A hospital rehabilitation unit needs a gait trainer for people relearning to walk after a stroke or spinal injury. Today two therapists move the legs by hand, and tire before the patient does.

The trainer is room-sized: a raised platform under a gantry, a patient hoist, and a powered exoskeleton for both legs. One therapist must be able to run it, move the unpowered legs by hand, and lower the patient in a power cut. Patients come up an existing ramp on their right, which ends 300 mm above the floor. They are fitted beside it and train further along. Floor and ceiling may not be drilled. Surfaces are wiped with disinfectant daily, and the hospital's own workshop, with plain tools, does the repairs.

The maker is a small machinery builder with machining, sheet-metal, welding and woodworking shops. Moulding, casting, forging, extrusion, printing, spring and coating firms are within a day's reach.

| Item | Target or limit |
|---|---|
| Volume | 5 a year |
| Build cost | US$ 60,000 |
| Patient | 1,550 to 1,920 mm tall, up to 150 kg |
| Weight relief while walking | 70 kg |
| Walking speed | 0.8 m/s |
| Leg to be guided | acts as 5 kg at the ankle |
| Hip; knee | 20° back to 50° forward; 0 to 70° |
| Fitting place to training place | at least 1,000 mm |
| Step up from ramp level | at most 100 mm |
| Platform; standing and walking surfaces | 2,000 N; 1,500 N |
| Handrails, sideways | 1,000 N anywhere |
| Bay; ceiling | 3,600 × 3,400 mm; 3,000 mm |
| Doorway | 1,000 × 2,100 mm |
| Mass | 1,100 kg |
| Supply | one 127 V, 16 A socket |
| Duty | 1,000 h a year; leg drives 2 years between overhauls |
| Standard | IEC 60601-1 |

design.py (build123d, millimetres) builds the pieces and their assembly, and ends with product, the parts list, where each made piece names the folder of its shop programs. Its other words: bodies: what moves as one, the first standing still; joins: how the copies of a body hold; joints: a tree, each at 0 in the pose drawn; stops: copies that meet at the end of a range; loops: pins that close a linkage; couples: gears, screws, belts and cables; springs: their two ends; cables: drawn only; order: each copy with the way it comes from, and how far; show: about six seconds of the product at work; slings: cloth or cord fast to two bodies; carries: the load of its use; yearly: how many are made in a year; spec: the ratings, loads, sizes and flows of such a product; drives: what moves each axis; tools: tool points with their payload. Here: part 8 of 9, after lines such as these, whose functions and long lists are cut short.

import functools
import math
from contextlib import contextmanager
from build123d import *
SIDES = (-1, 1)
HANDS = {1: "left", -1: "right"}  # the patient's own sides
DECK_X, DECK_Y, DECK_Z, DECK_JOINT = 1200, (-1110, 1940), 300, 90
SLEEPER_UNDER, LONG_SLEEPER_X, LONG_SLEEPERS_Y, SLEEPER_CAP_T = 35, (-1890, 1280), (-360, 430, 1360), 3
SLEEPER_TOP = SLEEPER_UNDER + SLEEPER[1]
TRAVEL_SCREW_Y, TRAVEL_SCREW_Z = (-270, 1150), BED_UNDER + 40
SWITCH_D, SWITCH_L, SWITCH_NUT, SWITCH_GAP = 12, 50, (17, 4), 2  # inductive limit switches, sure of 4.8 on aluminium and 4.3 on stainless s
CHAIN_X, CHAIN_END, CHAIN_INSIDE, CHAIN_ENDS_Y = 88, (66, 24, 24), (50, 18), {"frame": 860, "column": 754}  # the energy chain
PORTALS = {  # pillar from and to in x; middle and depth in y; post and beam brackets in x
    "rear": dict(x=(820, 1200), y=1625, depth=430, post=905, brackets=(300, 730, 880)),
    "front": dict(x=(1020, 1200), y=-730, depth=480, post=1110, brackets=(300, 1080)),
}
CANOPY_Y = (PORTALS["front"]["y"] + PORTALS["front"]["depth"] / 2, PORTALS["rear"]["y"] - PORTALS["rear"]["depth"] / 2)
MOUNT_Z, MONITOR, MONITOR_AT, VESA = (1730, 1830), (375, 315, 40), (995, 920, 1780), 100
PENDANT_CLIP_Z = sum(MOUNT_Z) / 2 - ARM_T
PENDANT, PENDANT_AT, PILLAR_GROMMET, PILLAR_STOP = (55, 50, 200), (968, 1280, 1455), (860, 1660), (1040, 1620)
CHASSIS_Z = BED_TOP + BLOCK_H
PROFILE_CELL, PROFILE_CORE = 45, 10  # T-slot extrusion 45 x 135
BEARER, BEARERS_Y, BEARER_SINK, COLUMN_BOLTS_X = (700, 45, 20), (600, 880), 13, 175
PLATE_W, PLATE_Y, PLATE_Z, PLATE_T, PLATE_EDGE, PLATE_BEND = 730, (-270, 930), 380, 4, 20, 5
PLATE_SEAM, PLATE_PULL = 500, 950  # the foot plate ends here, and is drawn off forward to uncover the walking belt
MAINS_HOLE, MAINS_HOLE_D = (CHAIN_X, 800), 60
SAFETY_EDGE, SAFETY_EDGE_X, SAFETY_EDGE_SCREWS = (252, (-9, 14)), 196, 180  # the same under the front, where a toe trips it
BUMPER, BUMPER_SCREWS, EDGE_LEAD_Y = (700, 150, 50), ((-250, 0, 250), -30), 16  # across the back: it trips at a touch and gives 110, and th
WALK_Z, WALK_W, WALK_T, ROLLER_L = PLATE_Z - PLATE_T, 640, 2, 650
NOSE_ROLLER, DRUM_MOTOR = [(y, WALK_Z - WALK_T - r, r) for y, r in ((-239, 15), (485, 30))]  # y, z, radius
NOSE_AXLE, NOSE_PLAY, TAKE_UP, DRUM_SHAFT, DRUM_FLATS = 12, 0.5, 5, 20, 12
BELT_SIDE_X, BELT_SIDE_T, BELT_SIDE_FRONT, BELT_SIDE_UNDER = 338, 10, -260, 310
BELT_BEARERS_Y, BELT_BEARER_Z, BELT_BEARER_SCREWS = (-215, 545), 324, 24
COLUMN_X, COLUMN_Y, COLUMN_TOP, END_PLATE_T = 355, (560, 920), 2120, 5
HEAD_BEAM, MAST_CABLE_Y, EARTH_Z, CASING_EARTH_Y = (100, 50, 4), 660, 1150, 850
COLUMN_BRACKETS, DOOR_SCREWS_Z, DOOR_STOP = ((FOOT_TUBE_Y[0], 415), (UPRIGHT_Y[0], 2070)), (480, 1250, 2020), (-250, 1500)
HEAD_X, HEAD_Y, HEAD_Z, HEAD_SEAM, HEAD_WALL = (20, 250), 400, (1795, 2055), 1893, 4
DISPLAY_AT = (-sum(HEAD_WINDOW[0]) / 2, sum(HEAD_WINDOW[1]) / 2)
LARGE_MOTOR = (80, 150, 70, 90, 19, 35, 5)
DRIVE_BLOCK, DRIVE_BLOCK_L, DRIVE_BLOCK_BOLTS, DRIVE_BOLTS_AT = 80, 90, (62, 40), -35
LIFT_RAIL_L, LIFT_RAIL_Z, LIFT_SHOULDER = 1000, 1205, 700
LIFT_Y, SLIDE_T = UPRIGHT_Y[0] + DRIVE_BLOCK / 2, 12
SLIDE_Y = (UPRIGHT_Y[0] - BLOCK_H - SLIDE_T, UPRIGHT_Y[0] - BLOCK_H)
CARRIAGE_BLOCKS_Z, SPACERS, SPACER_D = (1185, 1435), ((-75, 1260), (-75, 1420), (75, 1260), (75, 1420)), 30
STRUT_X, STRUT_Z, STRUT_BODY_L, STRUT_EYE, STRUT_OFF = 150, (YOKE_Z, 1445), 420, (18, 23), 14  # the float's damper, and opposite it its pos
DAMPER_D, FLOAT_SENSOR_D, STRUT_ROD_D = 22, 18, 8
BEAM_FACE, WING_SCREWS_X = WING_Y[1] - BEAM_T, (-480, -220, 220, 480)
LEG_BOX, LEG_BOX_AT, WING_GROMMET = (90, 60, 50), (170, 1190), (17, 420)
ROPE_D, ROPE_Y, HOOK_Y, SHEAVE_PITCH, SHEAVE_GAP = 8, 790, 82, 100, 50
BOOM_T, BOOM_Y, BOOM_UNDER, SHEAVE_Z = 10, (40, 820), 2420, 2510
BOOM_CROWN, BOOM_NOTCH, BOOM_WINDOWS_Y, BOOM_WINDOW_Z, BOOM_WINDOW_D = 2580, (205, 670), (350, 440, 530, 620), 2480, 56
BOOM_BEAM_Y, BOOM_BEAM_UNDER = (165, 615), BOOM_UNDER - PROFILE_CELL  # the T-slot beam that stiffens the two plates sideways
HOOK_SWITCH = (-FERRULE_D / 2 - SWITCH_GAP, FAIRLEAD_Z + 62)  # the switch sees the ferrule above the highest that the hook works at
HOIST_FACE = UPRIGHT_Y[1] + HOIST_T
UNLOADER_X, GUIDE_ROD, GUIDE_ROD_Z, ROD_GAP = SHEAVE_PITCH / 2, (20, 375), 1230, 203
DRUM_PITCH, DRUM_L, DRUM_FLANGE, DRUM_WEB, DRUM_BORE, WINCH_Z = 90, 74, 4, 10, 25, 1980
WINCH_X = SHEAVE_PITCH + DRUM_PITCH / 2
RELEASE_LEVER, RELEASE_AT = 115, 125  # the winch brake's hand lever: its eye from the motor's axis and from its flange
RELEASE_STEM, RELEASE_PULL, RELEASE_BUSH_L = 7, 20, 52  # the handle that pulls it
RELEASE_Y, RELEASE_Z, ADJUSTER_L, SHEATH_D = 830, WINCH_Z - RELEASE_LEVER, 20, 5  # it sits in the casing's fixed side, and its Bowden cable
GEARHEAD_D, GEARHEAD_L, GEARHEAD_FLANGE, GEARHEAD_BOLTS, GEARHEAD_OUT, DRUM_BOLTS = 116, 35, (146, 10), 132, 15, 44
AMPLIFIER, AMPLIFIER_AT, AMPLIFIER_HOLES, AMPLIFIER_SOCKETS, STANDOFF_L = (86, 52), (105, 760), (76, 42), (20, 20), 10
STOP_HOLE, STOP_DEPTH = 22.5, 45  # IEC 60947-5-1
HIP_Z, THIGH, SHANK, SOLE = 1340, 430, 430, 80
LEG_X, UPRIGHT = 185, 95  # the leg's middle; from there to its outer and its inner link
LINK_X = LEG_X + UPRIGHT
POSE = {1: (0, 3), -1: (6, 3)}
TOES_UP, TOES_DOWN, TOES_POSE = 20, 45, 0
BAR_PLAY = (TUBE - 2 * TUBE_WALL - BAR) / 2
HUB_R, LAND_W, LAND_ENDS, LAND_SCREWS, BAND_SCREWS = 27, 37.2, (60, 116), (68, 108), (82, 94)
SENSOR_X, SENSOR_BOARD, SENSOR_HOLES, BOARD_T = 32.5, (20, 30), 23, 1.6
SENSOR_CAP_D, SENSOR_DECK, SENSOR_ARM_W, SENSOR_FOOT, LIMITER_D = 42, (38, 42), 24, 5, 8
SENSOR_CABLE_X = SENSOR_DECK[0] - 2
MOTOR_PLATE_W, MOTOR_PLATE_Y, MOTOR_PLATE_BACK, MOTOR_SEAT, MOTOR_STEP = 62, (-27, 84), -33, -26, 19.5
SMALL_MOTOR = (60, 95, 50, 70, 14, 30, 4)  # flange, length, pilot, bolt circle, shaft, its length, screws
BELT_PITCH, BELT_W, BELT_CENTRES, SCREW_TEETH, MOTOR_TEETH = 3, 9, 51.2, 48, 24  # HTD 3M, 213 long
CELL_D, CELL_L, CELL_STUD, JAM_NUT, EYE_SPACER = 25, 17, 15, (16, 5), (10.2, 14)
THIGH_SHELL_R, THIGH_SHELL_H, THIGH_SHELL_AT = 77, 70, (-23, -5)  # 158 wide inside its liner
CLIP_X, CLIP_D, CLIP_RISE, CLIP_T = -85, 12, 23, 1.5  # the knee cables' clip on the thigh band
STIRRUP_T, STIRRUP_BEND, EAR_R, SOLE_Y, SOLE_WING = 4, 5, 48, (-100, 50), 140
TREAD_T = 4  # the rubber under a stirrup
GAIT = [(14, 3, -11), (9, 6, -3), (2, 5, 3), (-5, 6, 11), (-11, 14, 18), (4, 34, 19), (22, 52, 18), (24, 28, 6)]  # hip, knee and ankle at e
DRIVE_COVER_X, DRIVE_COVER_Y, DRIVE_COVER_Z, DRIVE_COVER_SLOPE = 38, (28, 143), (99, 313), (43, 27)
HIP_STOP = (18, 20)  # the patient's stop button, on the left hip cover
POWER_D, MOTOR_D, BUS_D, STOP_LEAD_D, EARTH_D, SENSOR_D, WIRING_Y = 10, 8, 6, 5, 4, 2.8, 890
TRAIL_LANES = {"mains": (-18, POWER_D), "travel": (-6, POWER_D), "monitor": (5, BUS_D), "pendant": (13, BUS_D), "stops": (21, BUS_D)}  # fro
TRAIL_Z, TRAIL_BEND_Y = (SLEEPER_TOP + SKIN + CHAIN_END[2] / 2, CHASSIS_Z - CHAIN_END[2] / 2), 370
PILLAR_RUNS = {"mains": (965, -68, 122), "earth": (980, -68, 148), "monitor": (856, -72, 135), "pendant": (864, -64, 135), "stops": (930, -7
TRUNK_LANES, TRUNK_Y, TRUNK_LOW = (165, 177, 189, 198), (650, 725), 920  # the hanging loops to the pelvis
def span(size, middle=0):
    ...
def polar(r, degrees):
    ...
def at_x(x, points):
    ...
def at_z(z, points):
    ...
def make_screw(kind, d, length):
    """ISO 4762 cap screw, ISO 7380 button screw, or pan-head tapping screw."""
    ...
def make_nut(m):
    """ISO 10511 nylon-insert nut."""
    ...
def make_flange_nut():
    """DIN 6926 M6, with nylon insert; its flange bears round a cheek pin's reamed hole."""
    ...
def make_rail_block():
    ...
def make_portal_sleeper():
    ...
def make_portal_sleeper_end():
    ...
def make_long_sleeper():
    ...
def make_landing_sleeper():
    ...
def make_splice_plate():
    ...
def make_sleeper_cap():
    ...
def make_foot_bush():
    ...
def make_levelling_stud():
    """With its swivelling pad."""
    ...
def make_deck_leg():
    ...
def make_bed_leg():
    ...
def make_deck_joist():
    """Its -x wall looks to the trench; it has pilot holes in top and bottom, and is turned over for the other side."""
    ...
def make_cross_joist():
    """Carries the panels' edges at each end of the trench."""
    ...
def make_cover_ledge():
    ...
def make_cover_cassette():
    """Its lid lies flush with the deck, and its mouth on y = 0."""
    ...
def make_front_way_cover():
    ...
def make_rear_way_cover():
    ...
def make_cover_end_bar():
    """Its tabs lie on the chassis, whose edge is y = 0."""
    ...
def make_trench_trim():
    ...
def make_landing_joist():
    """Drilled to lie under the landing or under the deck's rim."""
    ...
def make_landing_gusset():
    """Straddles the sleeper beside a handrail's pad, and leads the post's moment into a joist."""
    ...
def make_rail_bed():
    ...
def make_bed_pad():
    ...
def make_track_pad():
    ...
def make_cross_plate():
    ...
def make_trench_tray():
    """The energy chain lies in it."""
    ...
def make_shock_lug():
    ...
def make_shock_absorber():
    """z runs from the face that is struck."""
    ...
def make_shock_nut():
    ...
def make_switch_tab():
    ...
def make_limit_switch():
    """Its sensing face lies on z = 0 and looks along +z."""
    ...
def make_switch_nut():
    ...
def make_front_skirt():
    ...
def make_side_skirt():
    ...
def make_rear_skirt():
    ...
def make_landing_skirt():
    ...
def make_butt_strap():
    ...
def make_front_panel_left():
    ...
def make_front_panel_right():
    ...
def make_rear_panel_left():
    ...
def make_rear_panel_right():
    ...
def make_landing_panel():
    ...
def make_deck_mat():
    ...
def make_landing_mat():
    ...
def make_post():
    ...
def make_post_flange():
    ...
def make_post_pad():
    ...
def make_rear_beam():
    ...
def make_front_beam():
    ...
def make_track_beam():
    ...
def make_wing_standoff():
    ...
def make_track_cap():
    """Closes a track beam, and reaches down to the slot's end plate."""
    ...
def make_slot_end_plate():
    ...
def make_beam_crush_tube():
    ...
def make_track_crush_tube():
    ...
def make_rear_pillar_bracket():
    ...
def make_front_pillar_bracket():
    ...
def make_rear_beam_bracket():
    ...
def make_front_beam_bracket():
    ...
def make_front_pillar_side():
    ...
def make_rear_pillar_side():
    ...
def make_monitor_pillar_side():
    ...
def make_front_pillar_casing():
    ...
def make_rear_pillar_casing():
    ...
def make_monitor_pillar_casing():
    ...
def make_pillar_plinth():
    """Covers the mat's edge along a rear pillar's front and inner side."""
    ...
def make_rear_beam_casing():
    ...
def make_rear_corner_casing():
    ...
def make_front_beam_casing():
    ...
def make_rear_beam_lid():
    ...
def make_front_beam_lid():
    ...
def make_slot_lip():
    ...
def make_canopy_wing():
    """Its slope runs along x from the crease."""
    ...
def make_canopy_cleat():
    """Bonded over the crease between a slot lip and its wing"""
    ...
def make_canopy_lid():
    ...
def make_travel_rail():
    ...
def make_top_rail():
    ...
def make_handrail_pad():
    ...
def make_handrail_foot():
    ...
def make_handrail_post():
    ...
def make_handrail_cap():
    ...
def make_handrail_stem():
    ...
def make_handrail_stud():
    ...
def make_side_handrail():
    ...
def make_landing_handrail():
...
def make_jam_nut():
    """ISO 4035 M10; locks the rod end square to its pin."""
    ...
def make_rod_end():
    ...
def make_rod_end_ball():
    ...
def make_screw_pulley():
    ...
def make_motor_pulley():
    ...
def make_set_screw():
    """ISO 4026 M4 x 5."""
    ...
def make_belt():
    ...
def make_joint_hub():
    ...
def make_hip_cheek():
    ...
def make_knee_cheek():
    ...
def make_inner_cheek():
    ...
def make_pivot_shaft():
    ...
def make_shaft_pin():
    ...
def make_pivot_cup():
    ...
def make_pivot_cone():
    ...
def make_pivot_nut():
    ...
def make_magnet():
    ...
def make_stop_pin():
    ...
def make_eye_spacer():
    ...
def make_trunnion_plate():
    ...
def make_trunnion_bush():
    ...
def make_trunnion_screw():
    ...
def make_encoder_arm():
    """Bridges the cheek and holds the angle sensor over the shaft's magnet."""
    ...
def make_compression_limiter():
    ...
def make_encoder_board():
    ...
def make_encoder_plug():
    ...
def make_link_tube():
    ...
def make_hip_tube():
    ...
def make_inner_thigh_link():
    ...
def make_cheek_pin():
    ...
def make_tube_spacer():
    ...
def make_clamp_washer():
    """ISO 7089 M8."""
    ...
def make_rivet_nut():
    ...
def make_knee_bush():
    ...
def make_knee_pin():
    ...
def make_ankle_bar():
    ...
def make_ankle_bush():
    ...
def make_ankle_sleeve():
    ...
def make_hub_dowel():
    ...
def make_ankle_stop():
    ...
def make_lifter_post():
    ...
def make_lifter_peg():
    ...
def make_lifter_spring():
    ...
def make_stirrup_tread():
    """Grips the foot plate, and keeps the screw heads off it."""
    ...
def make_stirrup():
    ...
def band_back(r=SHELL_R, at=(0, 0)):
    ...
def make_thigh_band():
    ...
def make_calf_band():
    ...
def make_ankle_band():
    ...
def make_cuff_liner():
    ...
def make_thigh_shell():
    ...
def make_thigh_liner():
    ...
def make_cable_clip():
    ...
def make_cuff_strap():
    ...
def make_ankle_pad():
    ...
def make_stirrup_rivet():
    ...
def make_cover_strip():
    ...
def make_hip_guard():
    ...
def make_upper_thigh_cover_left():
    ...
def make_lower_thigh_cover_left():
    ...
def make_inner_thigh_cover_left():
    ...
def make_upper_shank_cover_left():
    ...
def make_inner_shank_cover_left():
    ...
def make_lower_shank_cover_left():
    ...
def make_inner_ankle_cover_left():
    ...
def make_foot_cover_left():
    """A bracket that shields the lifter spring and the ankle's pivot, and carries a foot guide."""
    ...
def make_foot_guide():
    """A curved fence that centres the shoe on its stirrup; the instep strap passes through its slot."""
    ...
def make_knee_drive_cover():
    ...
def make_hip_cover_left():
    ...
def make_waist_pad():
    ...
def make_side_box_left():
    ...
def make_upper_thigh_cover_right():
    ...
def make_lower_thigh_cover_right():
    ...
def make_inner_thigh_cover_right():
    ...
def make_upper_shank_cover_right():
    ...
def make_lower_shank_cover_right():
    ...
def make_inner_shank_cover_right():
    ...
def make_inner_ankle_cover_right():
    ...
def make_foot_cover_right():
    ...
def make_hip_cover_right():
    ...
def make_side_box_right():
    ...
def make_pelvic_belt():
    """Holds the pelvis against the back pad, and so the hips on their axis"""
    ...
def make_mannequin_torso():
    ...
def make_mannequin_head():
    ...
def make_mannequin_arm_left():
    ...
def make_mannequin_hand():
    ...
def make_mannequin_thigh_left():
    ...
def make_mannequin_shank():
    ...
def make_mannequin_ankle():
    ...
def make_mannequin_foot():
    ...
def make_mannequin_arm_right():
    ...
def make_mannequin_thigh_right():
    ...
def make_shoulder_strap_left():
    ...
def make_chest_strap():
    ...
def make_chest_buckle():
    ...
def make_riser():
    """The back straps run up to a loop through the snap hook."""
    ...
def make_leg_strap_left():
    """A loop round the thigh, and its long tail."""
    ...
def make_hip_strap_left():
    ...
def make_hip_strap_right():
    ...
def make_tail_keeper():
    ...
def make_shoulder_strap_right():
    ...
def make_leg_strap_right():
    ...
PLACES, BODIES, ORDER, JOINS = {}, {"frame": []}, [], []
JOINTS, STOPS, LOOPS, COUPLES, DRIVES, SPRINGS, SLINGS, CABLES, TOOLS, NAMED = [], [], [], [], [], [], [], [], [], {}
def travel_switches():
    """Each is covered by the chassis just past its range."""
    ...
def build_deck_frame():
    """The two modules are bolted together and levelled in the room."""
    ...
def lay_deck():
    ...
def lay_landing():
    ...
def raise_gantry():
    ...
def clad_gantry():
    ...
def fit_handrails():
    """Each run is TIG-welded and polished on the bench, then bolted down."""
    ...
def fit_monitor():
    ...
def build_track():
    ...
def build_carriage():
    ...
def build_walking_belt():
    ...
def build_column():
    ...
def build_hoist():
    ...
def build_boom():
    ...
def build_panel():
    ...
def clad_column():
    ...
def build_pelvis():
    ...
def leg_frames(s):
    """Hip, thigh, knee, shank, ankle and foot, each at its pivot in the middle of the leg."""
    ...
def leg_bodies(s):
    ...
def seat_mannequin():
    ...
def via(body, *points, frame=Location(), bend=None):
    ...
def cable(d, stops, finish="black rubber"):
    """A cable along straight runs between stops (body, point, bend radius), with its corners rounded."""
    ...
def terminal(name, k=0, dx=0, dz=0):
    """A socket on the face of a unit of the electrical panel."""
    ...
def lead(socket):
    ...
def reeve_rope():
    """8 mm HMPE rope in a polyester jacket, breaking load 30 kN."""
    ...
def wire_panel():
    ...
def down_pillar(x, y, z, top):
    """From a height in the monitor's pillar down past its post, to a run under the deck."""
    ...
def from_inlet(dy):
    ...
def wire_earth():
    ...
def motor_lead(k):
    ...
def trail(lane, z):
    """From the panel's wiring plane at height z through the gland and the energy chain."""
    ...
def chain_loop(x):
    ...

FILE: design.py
def to_pillar(lane, top):
    """From the tray under the deck and up the monitor's pillar."""
    (x, y, z), lane_x = PILLAR_RUNS[lane], CHAIN_X + TRAIL_LANES[lane][0]
    return via("frame", (lane_x, LONG_SLEEPERS_Y[-1], TRAIL_Z[0]), (lane_x, PORTALS["rear"]["y"] + y, z)) + down_pillar(x, y, z, top)[::-1]


def wire_deck():
    low, high = TRAIL_Z
    for x, _ in chain_screws(CHAIN_X, 0):
        ends = [via(body, (x, CHAIN_ENDS_Y[body] - CHAIN_END[1] / 2, z)) for body, z in (("column", high), ("frame", low))]
        cable(8, ends[0] + chain_loop(x) + ends[1], "black plastic")
    cable(POWER_D, lead(terminal("Transformer", dx=30, dz=-45)) + trail("mains", 495) + to_pillar("mains", 800) + from_inlet(-4)[::-1])
    x, motor_y = CHAIN_X + TRAIL_LANES["travel"][0], TRAVEL_SCREW_Y[1] + DRIVE_BLOCK_L + LARGE_MOTOR[1] - 25
    cable(POWER_D, motor_lead(0) + via("column", (-235, WIRING_Y, 1060), (-235, WIRING_Y, 430)) + trail("travel", 430)
          + via("frame", (x, motor_y, low), (x, motor_y, TRAVEL_SCREW_Z), (LARGE_MOTOR[0] / 2, motor_y, TRAVEL_SCREW_Z)))
    (x, z), face = PILLAR_GROMMET, CANOPY_Y[1]
    clip = (*PENDANT_AT[:2], PENDANT_CLIP_Z - BUS_D / 2)
    cable(BUS_D, lead(terminal("Computer", dz=-45)) + trail("monitor", 660) + to_pillar("monitor", z)
          + via("frame", (x - 4, face - 70, z), (x - 4, face - 70, z + 150), (MONITOR_AT[0] - 90, face - 330, z + 30), (MONITOR_AT[0] - 90, MONITOR_AT[1] + MONITOR[2] / 2, z + 30)))
    cable(BUS_D, lead(terminal("Terminal rail", dx=95)) + trail("pendant", 700) + to_pillar("pendant", z) + via("frame", (x + 4, PENDANT_AT[1], z), (x + 4, PENDANT_AT[1], clip[2]), clip))
    cable(BUS_D, via("frame", (*clip[:2], PENDANT_CLIP_Z)) + via("pendant", (*clip[:2], PENDANT_AT[2] + PENDANT[2] / 2)))
    (x, z), y = PILLAR_STOP, PORTALS["rear"]["y"] + PILLAR_RUNS["stops"][1]
    button = lambda dz: via("frame", (x, y, z + dz), (x, face + STOP_DEPTH, z + dz))
    cable(BUS_D, lead(terminal("Safety relay", dz=-40)) + trail("stops", 425) + to_pillar("stops", z + 4) + button(4))
    (switch_x, front), (_, rear) = travel_switches()
    tail, riser_x, run = CHASSIS_Z - SWITCH_GAP - SWITCH_L, PILLAR_RUNS["stops"][0] + 12, 130
    cable(STOP_LEAD_D, button(-4)[::-1] + via("frame", (riser_x, y, z - 4), (riser_x, y, run), (0, y, run), (switch_x, rear + 3, run), (switch_x, rear + 3, tail)))
    cable(STOP_LEAD_D, via("frame", (switch_x, rear - 3, tail), *[(switch_x, end, SLEEPER_TOP + STOP_LEAD_D / 2) for end in (rear - 3, front)], (switch_x, front, tail)))


def along_boom(x, side, end):
    """From between the boom's plates, out of the last window and along a duct to a sensor."""
    lane, level, back, front = side * (1.5 * PROFILE_CELL + 20), BOOM_BEAM_UNDER + PROFILE_CELL / 2, BOOM_WINDOWS_Y[-1], BOOM_BEAM_Y[0] + 12
    return (x, back, BOOM_WINDOW_Z), *at_x(lane, [(back, BOOM_WINDOW_Z), (back, level), (front, level), (front, end[2]), end[1:]]), end


def wire_column():
    half = LARGE_MOTOR[0] / 2
    lift_z, preload_z = LIFT_SHOULDER - DRIVE_BLOCK_L - 120, preload_shoulder() + DRIVE_BLOCK_L + 120
    cable(POWER_D, motor_lead(3) + via("column", (-140, WIRING_Y, 1130), (-140, LIFT_Y, 1130), (-140, LIFT_Y, lift_z), (-half, LIFT_Y, lift_z)))
    cable(POWER_D, motor_lead(4) + via("column", (UNLOADER_X, WIRING_Y, preload_z), (UNLOADER_X, ROPE_Y + half, preload_z)))
    cable(POWER_D, motor_lead(7) + via("column", (310, WIRING_Y, WINCH_Z), (295, 595, WINCH_Z), (WINCH_X + half, 595, WINCH_Z)))
    pin_y, pin_x, mast_y = boom_sheaves()[0][0], SHEAVE_GAP / 2 + BOOM_T + 22, MAST_CABLE_Y
    cable(SENSOR_D, lead(terminal("Amplifier board", dz=AMPLIFIER_SOCKETS[1])) + via("column", (-85, WIRING_Y, 850), (-85, WIRING_Y, 1900), (-85, mast_y, 1900), (0, mast_y, 2000), (0, mast_y, 2400),
                                                                  *along_boom(0, 1, (pin_x, pin_y, SHEAVE_Z))), "orange rubber")
    x, z = HOOK_SWITCH[0] - SWITCH_L, HOOK_SWITCH[1]
    cable(SENSOR_D, lead(terminal("Servo drive", 7, dx=-12, dz=62)) + via("column", (-4, WIRING_Y + 12, 1400), (-78, WIRING_Y, 1910), (-78, mast_y, 1910), (-4, mast_y, 2010), (-4, mast_y, 2400),
                                                                       *along_boom(-4, -1, (x, HOOK_Y, z))))
    x, far = -STRUT_X - 3, TRUNK_Y[1]
    cable(SENSOR_D, lead(terminal("Motion controller", dx=-35, dz=35)) + via("column", (x, WIRING_Y, 1160), (x, far, 1160), (x, far, TRUNK_LOW))
          + via("yoke", (-STRUT_X, SLIDE_Y[0] - STRUT_OFF + FLOAT_SENSOR_D / 2, TRUNK_LOW)))
    lever, adjuster, corner, bush, handle = at_z(RELEASE_Z, [(WINCH_X, HOIST_FACE - GEARHEAD_L - RELEASE_AT), (WINCH_X, HOIST_FACE + ADJUSTER_L), (WINCH_X, RELEASE_Y),
                                                             (COLUMN_X - RELEASE_BUSH_L, RELEASE_Y), (COLUMN_X - 24 - RELEASE_PULL, RELEASE_Y)])
    cable(1.5, via("column", lever, corner, bend=55) + via("release handle", handle), "stainless steel")  # the brake's release wire, and its sheath
    cable(SHEATH_D, via("column", adjuster, corner, bush, bend=55))
    x, z = DISPLAY_AT
    cable(BUS_D, lead(terminal("Computer", dx=45, dz=45)) + via("column", (x, WIRING_Y, z), (x, HEAD_Y + HEAD_WALL + 12, z)))
    x, z = DOOR_STOP
    slack = [(x - 70, 830, 1300), (x - 70, 830, z), (x - 70, 780, z), (x - 70, 780, z - 300), (x, 780, z - 300), (x, 780, z)]  # lets the door be stood aside
    cable(BUS_D, lead(terminal("Safety relay", dz=20)) + via("column", (x, WIRING_Y, 850), (x, WIRING_Y, 1150), *slack, (x, COLUMN_Y[1] - STOP_DEPTH, z)))
    (drum_y, z, _), x, y, end = DRUM_MOTOR, CHAIN_X, MAINS_HOLE[1] - EDGE_LEAD_Y, (BELT_SIDE_X + ROLLER_L / 2) / 2
    cable(MOTOR_D, motor_lead(8) + via("column", (60, WIRING_Y, 960), (60, WIRING_Y, 410), (x, y, 410), (x, y, z), (x, BELT_BEARERS_Y[1], z), (end, BELT_BEARERS_Y[1], z), (end, drum_y + DRUM_SHAFT / 2 + 2, z)))
    x, y, z, edge = CHAIN_X + 2 * STOP_LEAD_D, MAINS_HOLE[1] + EDGE_LEAD_Y, PLATE_Z + BUMPER_SCREWS[1], BELT_BEARERS_Y[0] - BEARER[1] / 2 - STOP_LEAD_D
    cable(STOP_LEAD_D, lead(terminal("Safety relay", dx=-7, dz=-30)) + via("column", (CHAIN_X, WIRING_Y + 12, 412), (CHAIN_X, y, 412), (CHAIN_X, y, z), (CHAIN_X, PLATE_Y[1], z)))
    cable(STOP_LEAD_D, via("column", (x, PLATE_Y[1], z), (x + 30, PLATE_Y[1] - 90, z), (x + 30, BEARERS_Y[0] + 60, z), (x, BEARERS_Y[0], DECK_Z - 10), (x, edge, DECK_Z - 10), (x, edge, BELT_BEARER_Z - SAFETY_EDGE[1][1])))
    cable(STOP_LEAD_D, via("column", *[(u, edge, BELT_BEARER_Z) for u in span(2 * SAFETY_EDGE_X - SAFETY_EDGE[0])]))

def wire_legs():
    box_y, (near, far) = BEAM_FACE - LEG_BOX[2], TRUNK_Y
    for s in SIDES:
        hand, (beam, _, thigh, *_), (hip, _, knee, *_) = HANDS[s], leg_bodies(s), leg_frames(s)
        hip, knee = hip * Pos(s * (UPRIGHT - BAR_PLAY), 0, 0), knee * Pos(s * UPRIGHT, 0, 0)
        socket = lambda dx, dz, out=50: via("pelvis", *[(s * (LEG_BOX_AT[0] + dx), y, LEG_BOX_AT[1] + dz) for y in (box_y, box_y - out)])
        sources = (motor_lead(2 if s < 0 else 5), motor_lead(1 if s < 0 else 6), lead(terminal("Amplifier board", dx=s * AMPLIFIER_SOCKETS[0], dz=AMPLIFIER_SOCKETS[1])))
        for k, (source, lane, d) in enumerate(zip(sources, TRUNK_LANES, (MOTOR_D, MOTOR_D, BUS_D))):
            x, hole, z = s * lane, s * SPACERS[-1][0], HIP_Z + 9 * (k - 1)
            cable(d, source + via("column", (x, WIRING_Y, 1160), (x, far, 1160), (x, far, TRUNK_LOW)) + via("yoke", (x, near, TRUNK_LOW))
                  + via("pelvis", (x, near, z), (hole, near, z), (hole, box_y - 50, z)) + socket(18 * k - 30, 18)[::-1])
        if s > 0:
            x, hole = TRUNK_LANES[3], SPACERS[-1][0] + 9
            cable(STOP_LEAD_D, lead(terminal("Safety relay", dx=7, dz=30)) + via("column", (x, WIRING_Y + 12, 1160), (x, far, 1160), (x, far, TRUNK_LOW)) + via("yoke", (x, near, TRUNK_LOW))
                  + via("pelvis", (x, near - 10, HIP_Z), (hole, near - 10, HIP_Z), (hole, box_y - 35, HIP_Z)) + socket(22, 18, 35)[::-1])
            (x, y), z, lane_x = HIP_STOP, DRIVE_COVER_Y[1] - STOP_DEPTH + 10, (MOTOR_PLATE_W / 2 + DRIVE_COVER_X) / 2
            cable(STOP_LEAD_D, socket(36, 18, 110) + via(beam, (lane_x, box_y - 110, -90), (lane_x, box_y - 110, 36), (lane_x, 300, 36), (lane_x, 265, z), (lane_x, y + 70, z), (x, y + 40, z), (x, y + 11, z), frame=hip))

        actuator, cell = NAMED[f"{hand} hip"]
        cable(MOTOR_D, socket(30, 0, 100) + via(beam, (-s * 29, box_y - 100, 0), (-s * 29, 200, 0), frame=hip) + via(f"{hand} hip actuator", (-s * 29, 200, 80), frame=hip))
        lane = lambda side: via(beam, (side * SENSOR_CABLE_X, box_y - 120, -110), (side * SENSOR_CABLE_X, box_y - 120, 28), frame=hip)
        cable(SENSOR_D, socket(35, -20, 120) + lane(s) + via(beam, (s * SENSOR_CABLE_X, 50, 28), (s * SENSOR_CABLE_X, 30, 40), (s * SENSOR_CABLE_X, 0, 40), (s * SENSOR_CABLE_X, 0, SENSOR_BOARD[0] / 2), frame=hip))
        cable(SENSOR_D, socket(20, -20, 120) + lane(-s) + via(beam, (-s * SENSOR_CABLE_X, 125, 28), (-s * SENSOR_CABLE_X, 125, 115), frame=hip) + via(f"{hand} hip rod", (0, 65, cell), (0, CELL_D / 2, cell), frame=actuator))

        actuator, cell = NAMED[f"{hand} knee"]
        motor_end = MOTOR_SEAT + SMALL_MOTOR[1]
        clip_y, clip_z = band_back(THIGH_SHELL_R, THIGH_SHELL_AT) + CLIP_T + CLIP_D / 2, sum(BAND_SCREWS) / 2 + CLIP_RISE
        ends = ((MOTOR_D, 0, (0, 2), 0, via(f"{hand} knee actuator", *[(0, BELT_CENTRES - 10, z) for z in (motor_end + 25, motor_end)], frame=actuator)),
                (SENSOR_D, -7, (-1.6, -4), 0, via(f"{hand} knee rod", (0, 35, cell), (0, CELL_D / 2, cell), frame=actuator)),
                (SENSOR_D, 7, (1.6, -4), 60, via(thigh, (s * 100, 30, 90), (s * 100, 0, 0), (s * (SENSOR_DECK[1] + 34), 0, 0), frame=knee)))
        cable(1.5, via(thigh, (s * SENSOR_CABLE_X, s * 5, 0), (s * SENSOR_DECK[0], 0, 0), frame=knee))  # from the board to its socket
        for d, dy, (u, v), last, end in ends:  # they hang between the legs, clear of both shanks, and cross behind the thigh on its band
            x, y, middle = s * WING_GROMMET[0], WING_GROMMET[1] + dy, s * (10 - LINK_X)
            loop = via("pelvis", (x, y, LEG_BOX_AT[1]), (x, y, 900), bend=50) + via(thigh, (middle, 230 + dy, -170 - dy), (middle, clip_y + 70 - dy, clip_z + v), frame=knee, bend=50)
            band = via(thigh, *[(across, clip_y + u, clip_z + v) for across in (middle, s * last)], frame=knee)
            cable(d, socket(2 * dy, 0, box_y - y) + loop + band + end)


for stage in (build_deck_frame, build_track, lay_deck, build_carriage, build_walking_belt, build_column, build_hoist, build_panel, clad_column, raise_gantry, build_boom, build_pelvis,
              clad_gantry, fit_handrails, lay_landing, fit_monitor, seat_mannequin, reeve_rope, wire_panel, wire_earth, wire_deck, wire_column, wire_legs):
    stage()


def legs(*angles):
    """The right and the left leg's hip, knee and ankle, from upright with the sole level."""
    return {f"{HANDS[s]} {axis}": angle - drawn for s, leg in zip(SIDES, angles) for axis, angle, drawn in zip(("hip", "knee", "ankle"), leg, (*POSE[s], TOES_POSE))}


def height(lift):
    """The winch follows the lift."""
    return {"lift": lift, "drum": round(-360 * lift / (math.pi * DRUM_PITCH))}


def stance(*pair):
    def reach(hip, knee, ankle):
        toes_up = hip - knee + ankle
        return polar(THIGH, hip)[0] + polar(SHANK, hip - knee)[0] + polar(SOLE + STIRRUP_T + TREAD_T, toes_up)[0] + max(polar(y, toes_up)[1] for y in SOLE_Y)
    return WALK_Z + max(reach(*leg) for leg in pair) - HIP_Z


def stride(phase, lift):
    """An eighth of a stride on the running belt; the float lets the pelvis rise and fall."""
    pair = GAIT[phase % 8], GAIT[(phase + 4) % 8]
    return {"move": {"walking belt": 208 * (phase - 2), "float": round(stance(*pair) + 1 - lift, 1)} | legs(*pair), "seconds": 0.25, "steady": True}


def session():
    """The hoist takes the patient's weight, the carriage runs back, the foot plate comes off, and the legs walk on the belt."""
    arms, lift = {f"{hand} arm": 45 for hand in HANDS.values()}, -25
    return [{"move": height(60) | arms | {"preload": 60, "travel": 200}, "seconds": 1},
            {"move": {"travel": -450}, "seconds": 1.2},
            {"move": {"foot plate": PLATE_PULL}, "seconds": 0.6},
            {"move": stride(2, lift)["move"] | height(lift) | {"preload": 30}, "seconds": 1.7},
            *[stride(phase, lift) for phase in range(3, 15)]]


def copies(piece, part):
    return [place * part for place in PLACES[piece]]


if __name__ == "__main__":
    assembly = Compound(children=[
        *copies("Portal sleeper", make_portal_sleeper()),  # Portal sleeper
        *copies("Long sleeper", make_long_sleeper()),  # Long sleeper
        *copies("Deck leg", make_deck_leg()),  # Deck leg
        *copies("Deck joist", make_deck_joist()),  # Deck joist
        *copies("Splice plate", make_splice_plate()),  # Splice plate
        *copies("Foot bush", make_foot_bush()),  # Foot bush
        *copies("Sleeper cap", make_sleeper_cap()),  # Sleeper cap
        *copies("Post pad", make_post_pad()),  # Post pad
        *copies("Handrail pad", make_handrail_pad()),  # Handrail pad
        *copies("Trench tray", make_trench_tray()),  # Trench tray
        *copies("Bed leg", make_bed_leg()),  # Bed leg
        *copies("Rail bed", make_rail_bed()),  # Rail bed
        *copies("Bed pad", make_bed_pad()),  # Bed pad
        *copies("Cover ledge", make_cover_ledge()),  # Cover ledge
        *copies("Cross plate", make_cross_plate()),  # Cross plate
        *copies("Shock lug", make_shock_lug()),  # Shock lug
        *copies("Switch tab", make_switch_tab()),  # Switch tab
        *copies("Cross joist", make_cross_joist()),  # Cross joist
        *copies("Levelling stud", make_levelling_stud()),  # Levelling stud
        *copies("Portal sleeper end", make_portal_sleeper_end()),  # Portal sleeper end
        *copies("Landing sleeper", make_landing_sleeper()),  # Landing sleeper
        *copies("Landing joist", make_landing_joist()),  # Landing joist
        *copies("Landing gusset", make_landing_gusset()),  # Landing gusset
        *copies("Earth lug", make_earth_lug()),  # Earth lug
        *copies("Chain end", make_chain_end()),  # Chain end
        *copies("Limit switch", make_limit_switch()),  # Limit switch
        *copies("Switch nut", make_switch_nut()),  # Switch nut
        *copies("Shock absorber", make_shock_absorber()),  # Shock absorber
        *copies("Shock nut", make_shock_nut()),  # Shock nut
        *copies("Travel rail", make_travel_rail()),  # Travel rail
        *copies("Rail block", make_rail_block()),  # Rail block
        *copies("Drive block", make_drive_block()),  # Drive block
        *copies("Large thrust inner", make_large_thrust_inner()),  # Large thrust inner
        *copies("Large thrust outer", make_large_thrust_outer()),  # Large thrust outer
        *copies("Bearing cap", make_bearing_cap()),  # Bearing cap
        *copies("Long ball nut", make_long_ball_nut()),  # Long ball nut
        *copies("Long screw", make_long_screw()),  # Long screw
        *copies("Large lock nut", make_large_lock_nut()),  # Large lock nut
        *copies("Coupling", make_coupling()),  # Coupling
        *copies("Axis motor rotor", make_axis_motor_rotor()),  # Axis motor rotor
        *copies("Axis motor", make_axis_motor()),  # Axis motor
        *copies("Nut bracket", make_nut_bracket()),  # Nut bracket
        *copies("End bearing inner", make_end_bearing_inner()),  # End bearing inner
        *copies("End bearing outer", make_end_bearing_outer()),  # End bearing outer
        *copies("Circlip", make_circlip()),  # Circlip
        *copies("End support", make_end_support()),  # End support
        *copies("Chassis", make_chassis()),  # Chassis
        *copies("Cover end bar", make_cover_end_bar()),  # Cover end bar
        *copies("Cover cassette", make_cover_cassette()),  # Cover cassette
        *copies("Front way cover", make_front_way_cover()),  # Front way cover
        *copies("Rear way cover", make_rear_way_cover()),  # Rear way cover
        *copies("Front panel right", make_front_panel_right()),  # Front panel right
        *copies("Butt strap", make_butt_strap()),  # Butt strap
        *copies("Rear panel right", make_rear_panel_right()),  # Rear panel right
        *copies("Deck mat", make_deck_mat()),  # Deck mat
        *copies("Trench trim", make_trench_trim()),  # Trench trim
        *copies("Front panel left", make_front_panel_left()),  # Front panel left
        *copies("Rear panel left", make_rear_panel_left()),  # Rear panel left
        *copies("Slotted post", make_slotted_post()),  # Slotted post
        *copies("Column spacer", make_column_spacer()),  # Column spacer
        *copies("Bearer", make_bearer()),  # Bearer
        *copies("Toe guard", make_toe_guard()),  # Toe guard
        *copies("Safety edge", make_safety_edge()),  # Safety edge
        *copies("Foot plate", make_foot_plate()),  # Foot plate
        *copies("Plate runner", make_plate_runner()),  # Plate runner
        *copies("Column plate", make_column_plate()),  # Column plate
        *copies("Belt post", make_belt_post()),  # Belt post
        *copies("Belt bearer", make_belt_bearer()),  # Belt bearer
        *copies("Belt side", make_belt_side()),  # Belt side
        *copies("Board ledge", make_board_ledge()),  # Board ledge
        *copies("Running board", make_running_board()),  # Running board
        *copies("Walking belt", make_walking_belt()),  # Walking belt
        *copies("Nose roller", make_nose_roller()),  # Nose roller
        *copies("Nose axle", make_nose_axle()),  # Nose axle
        *copies("Drum motor", make_drum_motor()),  # Drum motor
        *copies("Drum motor shell", make_drum_motor_shell()),  # Drum motor shell
        *copies("Safety bumper", make_safety_bumper()),  # Safety bumper
        *copies("Column base", make_column_base()),  # Column base
        *copies("Column foot", make_column_foot()),  # Column foot
        *copies("Column upright", make_column_upright()),  # Column upright
        *copies("Head beam", make_head_beam()),  # Head beam
        *copies("Column top", make_column_top()),  # Column top
        *copies("Mast", make_mast()),  # Mast
        *copies("Mast cap", make_mast_cap()),  # Mast cap
        *copies("Column bracket", make_column_bracket()),  # Column bracket
        *copies("Cable gland", make_cable_gland()),  # Cable gland
        *copies("Lift rail", make_lift_rail()),  # Lift rail
        *copies("Lift plate", make_lift_plate()),  # Lift plate
        *copies("Short ball nut", make_short_ball_nut()),  # Short ball nut
        *copies("Short screw", make_short_screw()),  # Short screw
        *copies("Yoke shelf", make_yoke_shelf()),  # Yoke shelf
        *copies("Float stop", make_float_stop()),  # Float stop
        *copies("Float rod", make_float_rod()),  # Float rod
        *copies("Float sleeve", make_float_sleeve()),  # Float sleeve
        *copies("Float spring", make_float_spring()),  # Float spring
        *copies("Carriage shelf", make_carriage_shelf()),  # Carriage shelf
        *copies("Float bush", make_float_bush()),  # Float bush
        *copies("Yoke plate", make_yoke_plate()),  # Yoke plate
        *copies("Carriage plate", make_carriage_plate()),  # Carriage plate
        *copies("Tube spacer", make_tube_spacer()),  # Tube spacer
        *copies("Slot shutter", make_slot_shutter()),  # Slot shutter
        *copies("Float sensor", make_float_sensor()),  # Float sensor
        *copies("Float sensor rod", make_float_sensor_rod()),  # Float sensor rod
        *copies("Float damper", make_float_damper()),  # Float damper
        *copies("Float damper rod", make_float_damper_rod()),  # Float damper rod
        *copies("Hoist plate", make_hoist_plate()),  # Hoist plate
        *copies("Preload bar", make_preload_bar()),  # Preload bar
        *copies("Guide bush", make_guide_bush()),  # Guide bush
        *copies("Guide rod", make_guide_rod()),  # Guide rod
        *copies("Unloader spring", make_unloader_spring()),  # Unloader spring
        *copies("Sheave bar", make_sheave_bar()),  # Sheave bar
        *copies("Rod mount", make_rod_mount()),  # Rod mount
        *copies("Unloader stop", make_unloader_stop()),  # Unloader stop
        *copies("Gearhead output", make_gearhead_output()),  # Gearhead output
        *copies("Gearhead input", make_gearhead_input()),  # Gearhead input
        *copies("Gearhead", make_gearhead()),  # Gearhead
        *copies("Winch motor rotor", make_winch_motor_rotor()),  # Winch motor rotor
        *copies("Winch motor", make_winch_motor()),  # Winch motor
        *copies("Drum", make_drum()),  # Drum
        *copies("Drum shroud", make_drum_shroud()),  # Drum shroud
        *copies("Sheave hanger", make_sheave_hanger()),  # Sheave hanger
        *copies("Sheave", make_sheave()),  # Sheave
        *copies("Sheave hub", make_sheave_hub()),  # Sheave hub
        *copies("Rope keeper", make_rope_keeper()),  # Rope keeper
        *copies("Electrical panel", make_electrical_panel()),  # Electrical panel
        *copies("Standoff", make_standoff()),  # Standoff
        *copies("Amplifier board", make_amplifier_board()),  # Amplifier board
        *copies("Servo drive", make_servo_drive()),  # Servo drive
        *copies("Computer", make_computer()),  # Computer
        *copies("Motion controller", make_motion_controller()),  # Motion controller
        *copies("Safety relay", make_safety_relay()),  # Safety relay
        *copies("Contactor", make_contactor()),  # Contactor
        *copies("Drive supply", make_drive_supply()),  # Drive supply
        *copies("Logic supply", make_logic_supply()),  # Logic supply
        *copies("Braking resistor", make_braking_resistor()),  # Braking resistor
        *copies("Buffer battery", make_buffer_battery()),  # Buffer battery
        *copies("Terminal rail", make_terminal_rail()),  # Terminal rail
        *copies("Transformer", make_transformer()),  # Transformer
        *copies("Column casing", make_column_casing()),  # Column casing
        *copies("Column shoulder", make_column_shoulder()),  # Column shoulder
        *copies("Upper column casing", make_upper_column_casing()),  # Upper column casing
        *copies("Facet bracket", make_facet_bracket()),  # Facet bracket
        *copies("Column roof", make_column_roof()),  # Column roof
        *copies("Grommet", make_grommet()),  # Grommet
        *copies("Upper head right", make_upper_head_right()),  # Upper head right
        *copies("Status display", make_status_display()),  # Status display
        *copies("Upper head left", make_upper_head_left()),  # Upper head left
        *copies("Head spine", make_head_spine()),  # Head spine
        *copies("Inlet hood", make_inlet_hood()),  # Inlet hood
        *copies("Lower head left", make_lower_head_left()),  # Lower head left
        *copies("Lower head right", make_lower_head_right()),  # Lower head right
        *copies("Column door", make_column_door()),  # Column door
        *copies("Stop button", make_stop_button()),  # Stop button
        *copies("Stop button nut", make_stop_button_nut()),  # Stop button nut
        *copies("Release handle", make_release_handle()),  # Release handle
        *copies("Release bush", make_release_bush()),  # Release bush
        *copies("Cable adjuster", make_cable_adjuster()),  # Cable adjuster
        *copies("Post", make_post()),  # Post
        *copies("Post flange", make_post_flange()),  # Post flange
        *copies("Rear pillar bracket", make_rear_pillar_bracket()),  # Rear pillar bracket
        *copies("Outrigger", make_outrigger()),  # Outrigger
        *copies("Outrigger plate", make_outrigger_plate()),  # Outrigger plate
        *copies("Rear beam", make_rear_beam()),  # Rear beam
        *copies("Beam crush tube", make_beam_crush_tube()),  # Beam crush tube
        *copies("Rear beam bracket", make_rear_beam_bracket()),  # Rear beam bracket
        *copies("Front pillar bracket", make_front_pillar_bracket()),  # Front pillar bracket
        *copies("Front beam", make_front_beam()),  # Front beam
        *copies("Front beam bracket", make_front_beam_bracket()),  # Front beam bracket
        *copies("Track beam", make_track_beam()),  # Track beam
        *copies("Track crush tube", make_track_crush_tube()),  # Track crush tube
        *copies("Track pad", make_track_pad()),  # Track pad
        *copies("Track cap", make_track_cap()),  # Track cap
        *copies("Wing standoff", make_wing_standoff()),  # Wing standoff
        *copies("Slot end plate", make_slot_end_plate()),  # Slot end plate
        *copies("Top rail", make_top_rail()),  # Top rail
        *copies("Trolley plate", make_trolley_plate()),  # Trolley plate
        *copies("Trolley mount", make_trolley_mount()),  # Trolley mount
        *copies("Fairlead", make_fairlead()),  # Fairlead
        *copies("Ferrule guide", make_ferrule_guide()),  # Ferrule guide
        *copies("Boom plate", make_boom_plate()),  # Boom plate
        *copies("Load pin hub", make_load_pin_hub()),  # Load pin hub
        *copies("Load pin", make_load_pin()),  # Load pin
        *copies("Pin keeper", make_pin_keeper()),  # Pin keeper
        *copies("Boom angle", make_boom_angle()),  # Boom angle
        *copies("Boom stop", make_boom_stop()),  # Boom stop
        *copies("Boom beam", make_boom_beam()),  # Boom beam
        *copies("Slot nut", make_slot_nut()),  # Slot nut
        *copies("Beam cleat", make_beam_cleat()),  # Beam cleat
        *copies("Corner bracket", make_corner_bracket()),  # Corner bracket
        *copies("Boom apron", make_boom_apron()),  # Boom apron
        *copies("Nose bar", make_nose_bar()),  # Nose bar
        *copies("Boom duct", make_boom_duct()),  # Boom duct
        *copies("Hook", make_hook()),  # Hook
        *copies("Beam spacer", make_beam_spacer()),  # Beam spacer
        *copies("Pelvis beam", make_pelvis_beam()),  # Pelvis beam
        *copies("Back stalk", make_back_stalk()),  # Back stalk
        *copies("Leg junction box", make_leg_junction_box()),  # Leg junction box
        *copies("Width rail", make_width_rail()),  # Width rail
        *copies("Hip slide", make_hip_slide()),  # Hip slide
        *copies("Arm root", make_arm_root()),  # Arm root
        *copies("Clamp sleeve", make_clamp_sleeve()),  # Clamp sleeve
        *copies("Star knob", make_star_knob()),  # Star knob
        *copies("Joint hub", make_joint_hub()),  # Joint hub
        *copies("Hub dowel", make_hub_dowel()),  # Hub dowel
        *copies("Pivot cone", make_pivot_cone()),  # Pivot cone
        *copies("Pivot cup", make_pivot_cup()),  # Pivot cup
        *copies("Trunnion plate", make_trunnion_plate()),  # Trunnion plate
        *copies("Trunnion bush", make_trunnion_bush()),  # Trunnion bush
        *copies("Motor plate", make_motor_plate()),  # Motor plate
        *copies("Small thrust inner", make_small_thrust_inner()),  # Small thrust inner
        *copies("Small thrust outer", make_small_thrust_outer()),  # Small thrust outer
        *copies("Barrel", make_barrel()),  # Barrel
        *copies("Leg screw", make_leg_screw()),  # Leg screw
        *copies("Leg ball nut", make_leg_ball_nut()),  # Leg ball nut
        *copies("Push rod", make_push_rod()),  # Push rod
        *copies("Key shoe", make_key_shoe()),  # Key shoe
        *copies("Small lock nut", make_small_lock_nut()),  # Small lock nut
        *copies("Screw pulley", make_screw_pulley()),  # Screw pulley
        *copies("Set screw", make_set_screw()),  # Set screw
        *copies("Rod gland", make_rod_gland()),  # Rod gland
        *copies("Rod wiper", make_rod_wiper()),  # Rod wiper
        *copies("Leg motor", make_leg_motor()),  # Leg motor
        *copies("Leg motor rotor", make_leg_motor_rotor()),  # Leg motor rotor
        *copies("Motor pulley", make_motor_pulley()),  # Motor pulley
        *copies("Belt", make_belt()),  # Belt
        *copies("Belt cover", make_belt_cover()),  # Belt cover
        *copies("Load cell", make_load_cell()),  # Load cell
        *copies("Jam nut", make_jam_nut()),  # Jam nut
        *copies("Rod end", make_rod_end()),  # Rod end
        *copies("Rod end ball", make_rod_end_ball()),  # Rod end ball
        *copies("Trunnion screw", make_trunnion_screw()),  # Trunnion screw
        *copies("Hip guard", make_hip_guard()),  # Hip guard
        *copies("Eye spacer", make_eye_spacer()),  # Eye spacer
        *copies("Hip cheek", make_hip_cheek()),  # Hip cheek
        *copies("Stop pin", make_stop_pin()),  # Stop pin
        *copies("Link tube", make_link_tube()),  # Link tube
        *copies("Rivet nut", make_rivet_nut()),  # Rivet nut
        *copies("Shaft pin", make_shaft_pin()),  # Shaft pin
        *copies("Pivot shaft", make_pivot_shaft()),  # Pivot shaft
        *copies("Pivot nut", make_pivot_nut()),  # Pivot nut
        *copies("Magnet", make_magnet()),  # Magnet
        *copies("Cheek pin", make_cheek_pin()),  # Cheek pin
        *copies("Encoder arm", make_encoder_arm()),  # Encoder arm
        *copies("Compression limiter", make_compression_limiter()),  # Compression limiter
        *copies("Encoder board", make_encoder_board()),  # Encoder board
        *copies("Hip tube", make_hip_tube()),  # Hip tube
        *copies("Clamp washer", make_clamp_washer()),  # Clamp washer
        *copies("Knee cheek", make_knee_cheek()),  # Knee cheek
        *copies("Encoder plug", make_encoder_plug()),  # Encoder plug
        *copies("Thigh band", make_thigh_band()),  # Thigh band
        *copies("Cuff strap", make_cuff_strap()),  # Cuff strap
        *copies("Thigh shell", make_thigh_shell()),  # Thigh shell
        *copies("Thigh liner", make_thigh_liner()),  # Thigh liner
        *copies("Cable clip", make_cable_clip()),  # Cable clip
        *copies("Inner thigh link", make_inner_thigh_link()),  # Inner thigh link
        *copies("Knee bush", make_knee_bush()),  # Knee bush
        *copies("Inner cheek", make_inner_cheek()),  # Inner cheek
        *copies("Knee pin", make_knee_pin()),  # Knee pin
        *copies("Calf band", make_calf_band()),  # Calf band
        *copies("Cuff liner", make_cuff_liner()),  # Cuff liner
        *copies("Ankle bar", make_ankle_bar()),  # Ankle bar
        *copies("Ankle bush", make_ankle_bush()),  # Ankle bush
        *copies("Ankle band", make_ankle_band()),  # Ankle band
        *copies("Ankle pad", make_ankle_pad()),  # Ankle pad
        *copies("Ankle sleeve", make_ankle_sleeve()),  # Ankle sleeve
        *copies("Stirrup", make_stirrup()),  # Stirrup
        *copies("Stirrup tread", make_stirrup_tread()),  # Stirrup tread
        *copies("Stirrup rivet", make_stirrup_rivet()),  # Stirrup rivet
        *copies("Lifter peg", make_lifter_peg()),  # Lifter peg
        *copies("Ankle stop", make_ankle_stop()),  # Ankle stop
        *copies("Lifter spring", make_lifter_spring()),  # Lifter spring
        *copies("Lifter post", make_lifter_post()),  # Lifter post
        *copies("Foot cover right", make_foot_cover_right()),  # Foot cover right
        *copies("Lower shank cover right", make_lower_shank_cover_right()),  # Lower shank cover right
        *copies("Upper shank cover right", make_upper_shank_cover_right()),  # Upper shank cover right
        *copies("Cover strip", make_cover_strip()),  # Cover strip
        *copies("Inner shank cover left", make_inner_shank_cover_left()),  # Inner shank cover left
        *copies("Inner shank cover right", make_inner_shank_cover_right()),  # Inner shank cover right
        *copies("Inner ankle cover left", make_inner_ankle_cover_left()),  # Inner ankle cover left
        *copies("Inner ankle cover right", make_inner_ankle_cover_right()),  # Inner ankle cover right
        *copies("Foot guide", make_foot_guide()),  # Foot guide
        *copies("Foot cover left", make_foot_cover_left()),  # Foot cover left
        *copies("Lower shank cover left", make_lower_shank_cover_left()),  # Lower shank cover left
        *copies("Upper shank cover left", make_upper_shank_cover_left()),  # Upper shank cover left
        *copies("Inner thigh cover left", make_inner_thigh_cover_left()),  # Inner thigh cover left
        *copies("Lower thigh cover right", make_lower_thigh_cover_right()),  # Lower thigh cover right
        *copies("Knee drive cover", make_knee_drive_cover()),  # Knee drive cover
        *copies("Upper thigh cover right", make_upper_thigh_cover_right()),  # Upper thigh cover right
        *copies("Hip cover right", make_hip_cover_right()),  # Hip cover right
        *copies("Waist pad", make_waist_pad()),  # Waist pad
        *copies("Side box right", make_side_box_right()),  # Side box right
        *copies("Inner thigh cover right", make_inner_thigh_cover_right()),  # Inner thigh cover right
        *copies("Lower thigh cover left", make_lower_thigh_cover_left()),  # Lower thigh cover left
        *copies("Upper thigh cover left", make_upper_thigh_cover_left()),  # Upper thigh cover left
        *copies("Hip cover left", make_hip_cover_left()),  # Hip cover left
        *copies("Side box left", make_side_box_left()),  # Side box left
        *copies("Lower wing casing", make_lower_wing_casing()),  # Lower wing casing
        *copies("Upper wing casing", make_upper_wing_casing()),  # Upper wing casing
        *copies("Back board", make_back_board()),  # Back board
        *copies("Back pad", make_back_pad()),  # Back pad
        *copies("Rear corner casing", make_rear_corner_casing()),  # Rear corner casing
        *copies("Rear beam casing", make_rear_beam_casing()),  # Rear beam casing
        *copies("Rear pillar casing", make_rear_pillar_casing()),  # Rear pillar casing
        *copies("Monitor pillar casing", make_monitor_pillar_casing()),  # Monitor pillar casing
        *copies("Rear beam lid", make_rear_beam_lid()),  # Rear beam lid
        *copies("Front beam casing", make_front_beam_casing()),  # Front beam casing
        *copies("Front pillar casing", make_front_pillar_casing()),  # Front pillar casing
        *copies("Front beam lid", make_front_beam_lid()),  # Front beam lid
        *copies("Canopy wing", make_canopy_wing()),  # Canopy wing

        *copies("Slot lip", make_slot_lip()),  # Slot lip
        *copies("Canopy cleat", make_canopy_cleat()),  # Canopy cleat
        *copies("Rear pillar side", make_rear_pillar_side()),  # Rear pillar side
        *copies("Monitor pillar side", make_monitor_pillar_side()),  # Monitor pillar side
        *copies("Front pillar side", make_front_pillar_side()),  # Front pillar side
        *copies("Canopy lid", make_canopy_lid()),  # Canopy lid
        *copies("Pillar plinth", make_pillar_plinth()),  # Pillar plinth
        *copies("Front skirt", make_front_skirt()),  # Front skirt
        *copies("Side skirt", make_side_skirt()),  # Side skirt
        *copies("Rear skirt", make_rear_skirt()),  # Rear skirt
        *copies("Side handrail", make_side_handrail()),  # Side handrail
        *copies("Handrail stem", make_handrail_stem()),  # Handrail stem
        *copies("Handrail cap", make_handrail_cap()),  # Handrail cap
        *copies("Handrail post", make_handrail_post()),  # Handrail post
        *copies("Handrail foot", make_handrail_foot()),  # Handrail foot
        *copies("Handrail stud", make_handrail_stud()),  # Handrail stud
        *copies("Handrail end", make_handrail_end()),  # Handrail end
        *copies("Landing handrail", make_landing_handrail()),  # Landing handrail
        *copies("Landing panel", make_landing_panel()),  # Landing panel
        *copies("Landing mat", make_landing_mat()),  # Landing mat
        *copies("Landing skirt", make_landing_skirt()),  # Landing skirt
        *copies("Inlet box", make_inlet_box()),  # Inlet box
        *copies("Monitor arm", make_monitor_arm()),  # Monitor arm
        *copies("Monitor", make_monitor()),  # Monitor
        *copies("Monitor screen", make_monitor_screen()),  # Monitor screen
        *copies("Pendant", make_pendant()),  # Pendant
        *copies("Pendant face", make_pendant_face()),  # Pendant face
        *copies("Mannequin torso", make_mannequin_torso()),  # Mannequin torso
        *copies("Mannequin head", make_mannequin_head()),  # Mannequin head
        *copies("Shoulder strap left", make_shoulder_strap_left()),  # Shoulder strap left
        *copies("Shoulder strap right", make_shoulder_strap_right()),  # Shoulder strap right
        *copies("Chest strap", make_chest_strap()),  # Chest strap
        *copies("Chest buckle", make_chest_buckle()),  # Chest buckle
        *copies("Riser", make_riser()),  # Riser
        *copies("Pelvic belt", make_pelvic_belt()),  # Pelvic belt
        *copies("Mannequin arm right", make_mannequin_arm_right()),  # Mannequin arm right
        *copies("Mannequin hand", make_mannequin_hand()),  # Mannequin hand
        *copies("Mannequin thigh right", make_mannequin_thigh_right()),  # Mannequin thigh right
        *copies("Leg strap right", make_leg_strap_right()),  # Leg strap right
        *copies("Tail keeper", make_tail_keeper()),  # Tail keeper
        *copies("Hip strap right", make_hip_strap_right()),  # Hip strap right
        *copies("Mannequin shank", make_mannequin_shank()),  # Mannequin shank
        *copies("Mannequin ankle", make_mannequin_ankle()),  # Mannequin ankle
        *copies("Mannequin foot", make_mannequin_foot()),  # Mannequin foot
        *copies("Mannequin arm left", make_mannequin_arm_left()),  # Mannequin arm left
        *copies("Mannequin thigh left", make_mannequin_thigh_left()),  # Mannequin thigh left
        *copies("Leg strap left", make_leg_strap_left()),  # Leg strap left
        *copies("Hip strap left", make_hip_strap_left()),  # Hip strap left
        *copies("Button screw M4x10", make_screw("Button screw", 4, 10)),  # Button screw M4x10
        *copies("Button screw M4x20", make_screw("Button screw", 4, 20)),  # Button screw M4x20
        *copies("Button screw M4x45", make_screw("Button screw", 4, 45)),  # Button screw M4x45
        *copies("Button screw M10x30", make_screw("Button screw", 10, 30)),  # Button screw M10x30
        *copies("Cap screw M3x8", make_screw("Cap screw", 3, 8)),  # Cap screw M3x8
        *copies("Cap screw M3x35", make_screw("Cap screw", 3, 35)),  # Cap screw M3x35
        *copies("Cap screw M4x6", make_screw("Cap screw", 4, 6)),  # Cap screw M4x6
        *copies("Cap screw M4x16", make_screw("Cap screw", 4, 16)),  # Cap screw M4x16
        *copies("Cap screw M4x30", make_screw("Cap screw", 4, 30)),  # Cap screw M4x30
        *copies("Cap screw M5x12", make_screw("Cap screw", 5, 12)),  # Cap screw M5x12
        *copies("Cap screw M5x16", make_screw("Cap screw", 5, 16)),  # Cap screw M5x16
        *copies("Cap screw M5x18", make_screw("Cap screw", 5, 18)),  # Cap screw M5x18
        *copies("Cap screw M5x20", make_screw("Cap screw", 5, 20)),  # Cap screw M5x20
        *copies("Cap screw M5x30", make_screw("Cap screw", 5, 30)),  # Cap screw M5x30
        *copies("Cap screw M5x35", make_screw("Cap screw", 5, 35)),  # Cap screw M5x35
        *copies("Cap screw M5x60", make_screw("Cap screw", 5, 60)),  # Cap screw M5x60
        *copies("Cap screw M6x12", make_screw("Cap screw", 6, 12)),  # Cap screw M6x12
        *copies("Cap screw M6x20", make_screw("Cap screw", 6, 20)),  # Cap screw M6x20
        *copies("Cap screw M6x25", make_screw("Cap screw", 6, 25)),  # Cap screw M6x25
        *copies("Cap screw M6x40", make_screw("Cap screw", 6, 40)),  # Cap screw M6x40
        *copies("Cap screw M6x70", make_screw("Cap screw", 6, 70)),  # Cap screw M6x70
        *copies("Cap screw M6x90", make_screw("Cap screw", 6, 90)),  # Cap screw M6x90
        *copies("Cap screw M8x20", make_screw("Cap screw", 8, 20)),  # Cap screw M8x20
        *copies("Cap screw M8x25", make_screw("Cap screw", 8, 25)),  # Cap screw M8x25
        *copies("Cap screw M8x30", make_screw("Cap screw", 8, 30)),  # Cap screw M8x30
        *copies("Cap screw M8x40", make_screw("Cap screw", 8, 40)),  # Cap screw M8x40
        *copies("Cap screw M8x50", make_screw("Cap screw", 8, 50)),  # Cap screw M8x50
        *copies("Cap screw M8x110", make_screw("Cap screw", 8, 110)),  # Cap screw M8x110
        *copies("Cap screw M10x65", make_screw("Cap screw", 10, 65)),  # Cap screw M10x65
        *copies("Cap screw M10x70", make_screw("Cap screw", 10, 70)),  # Cap screw M10x70
        *copies("Cap screw M10x140", make_screw("Cap screw", 10, 140)),  # Cap screw M10x140
        *copies("Cap screw M10x200", make_screw("Cap screw", 10, 200)),  # Cap screw M10x200
        *copies("Cap screw M12x20", make_screw("Cap screw", 12, 20)),  # Cap screw M12x20
        *copies("Cap screw M12x90", make_screw("Cap screw", 12, 90)),  # Cap screw M12x90
        *copies("Tapping screw 2.2x4.5", make_screw("Tapping screw", 2.2, 4.5)),  # Tapping screw 2.2x4.5
        *copies("Tapping screw 4.2x13", make_screw("Tapping screw", 4.2, 13)),  # Tapping screw 4.2x13
        *copies("Tapping screw 4.2x25", make_screw("Tapping screw", 4.2, 25)),  # Tapping screw 4.2x25
        *copies("Nut M4", make_nut(4)),  # Nut M4
        *copies("Nut M5", make_nut(5)),  # Nut M5
        *copies("Nut M6", make_flange_nut()),  # Nut M6
        *copies("Nut M8", make_nut(8)),  # Nut M8
        *copies("Nut M10", make_nut(10)),  # Nut M10
        *copies("Nut M12", make_nut(12)),  # Nut M12
    ])

product = {
    "name": "Gait rehabilitation exoskeleton trainer",
    "yearly": 5,
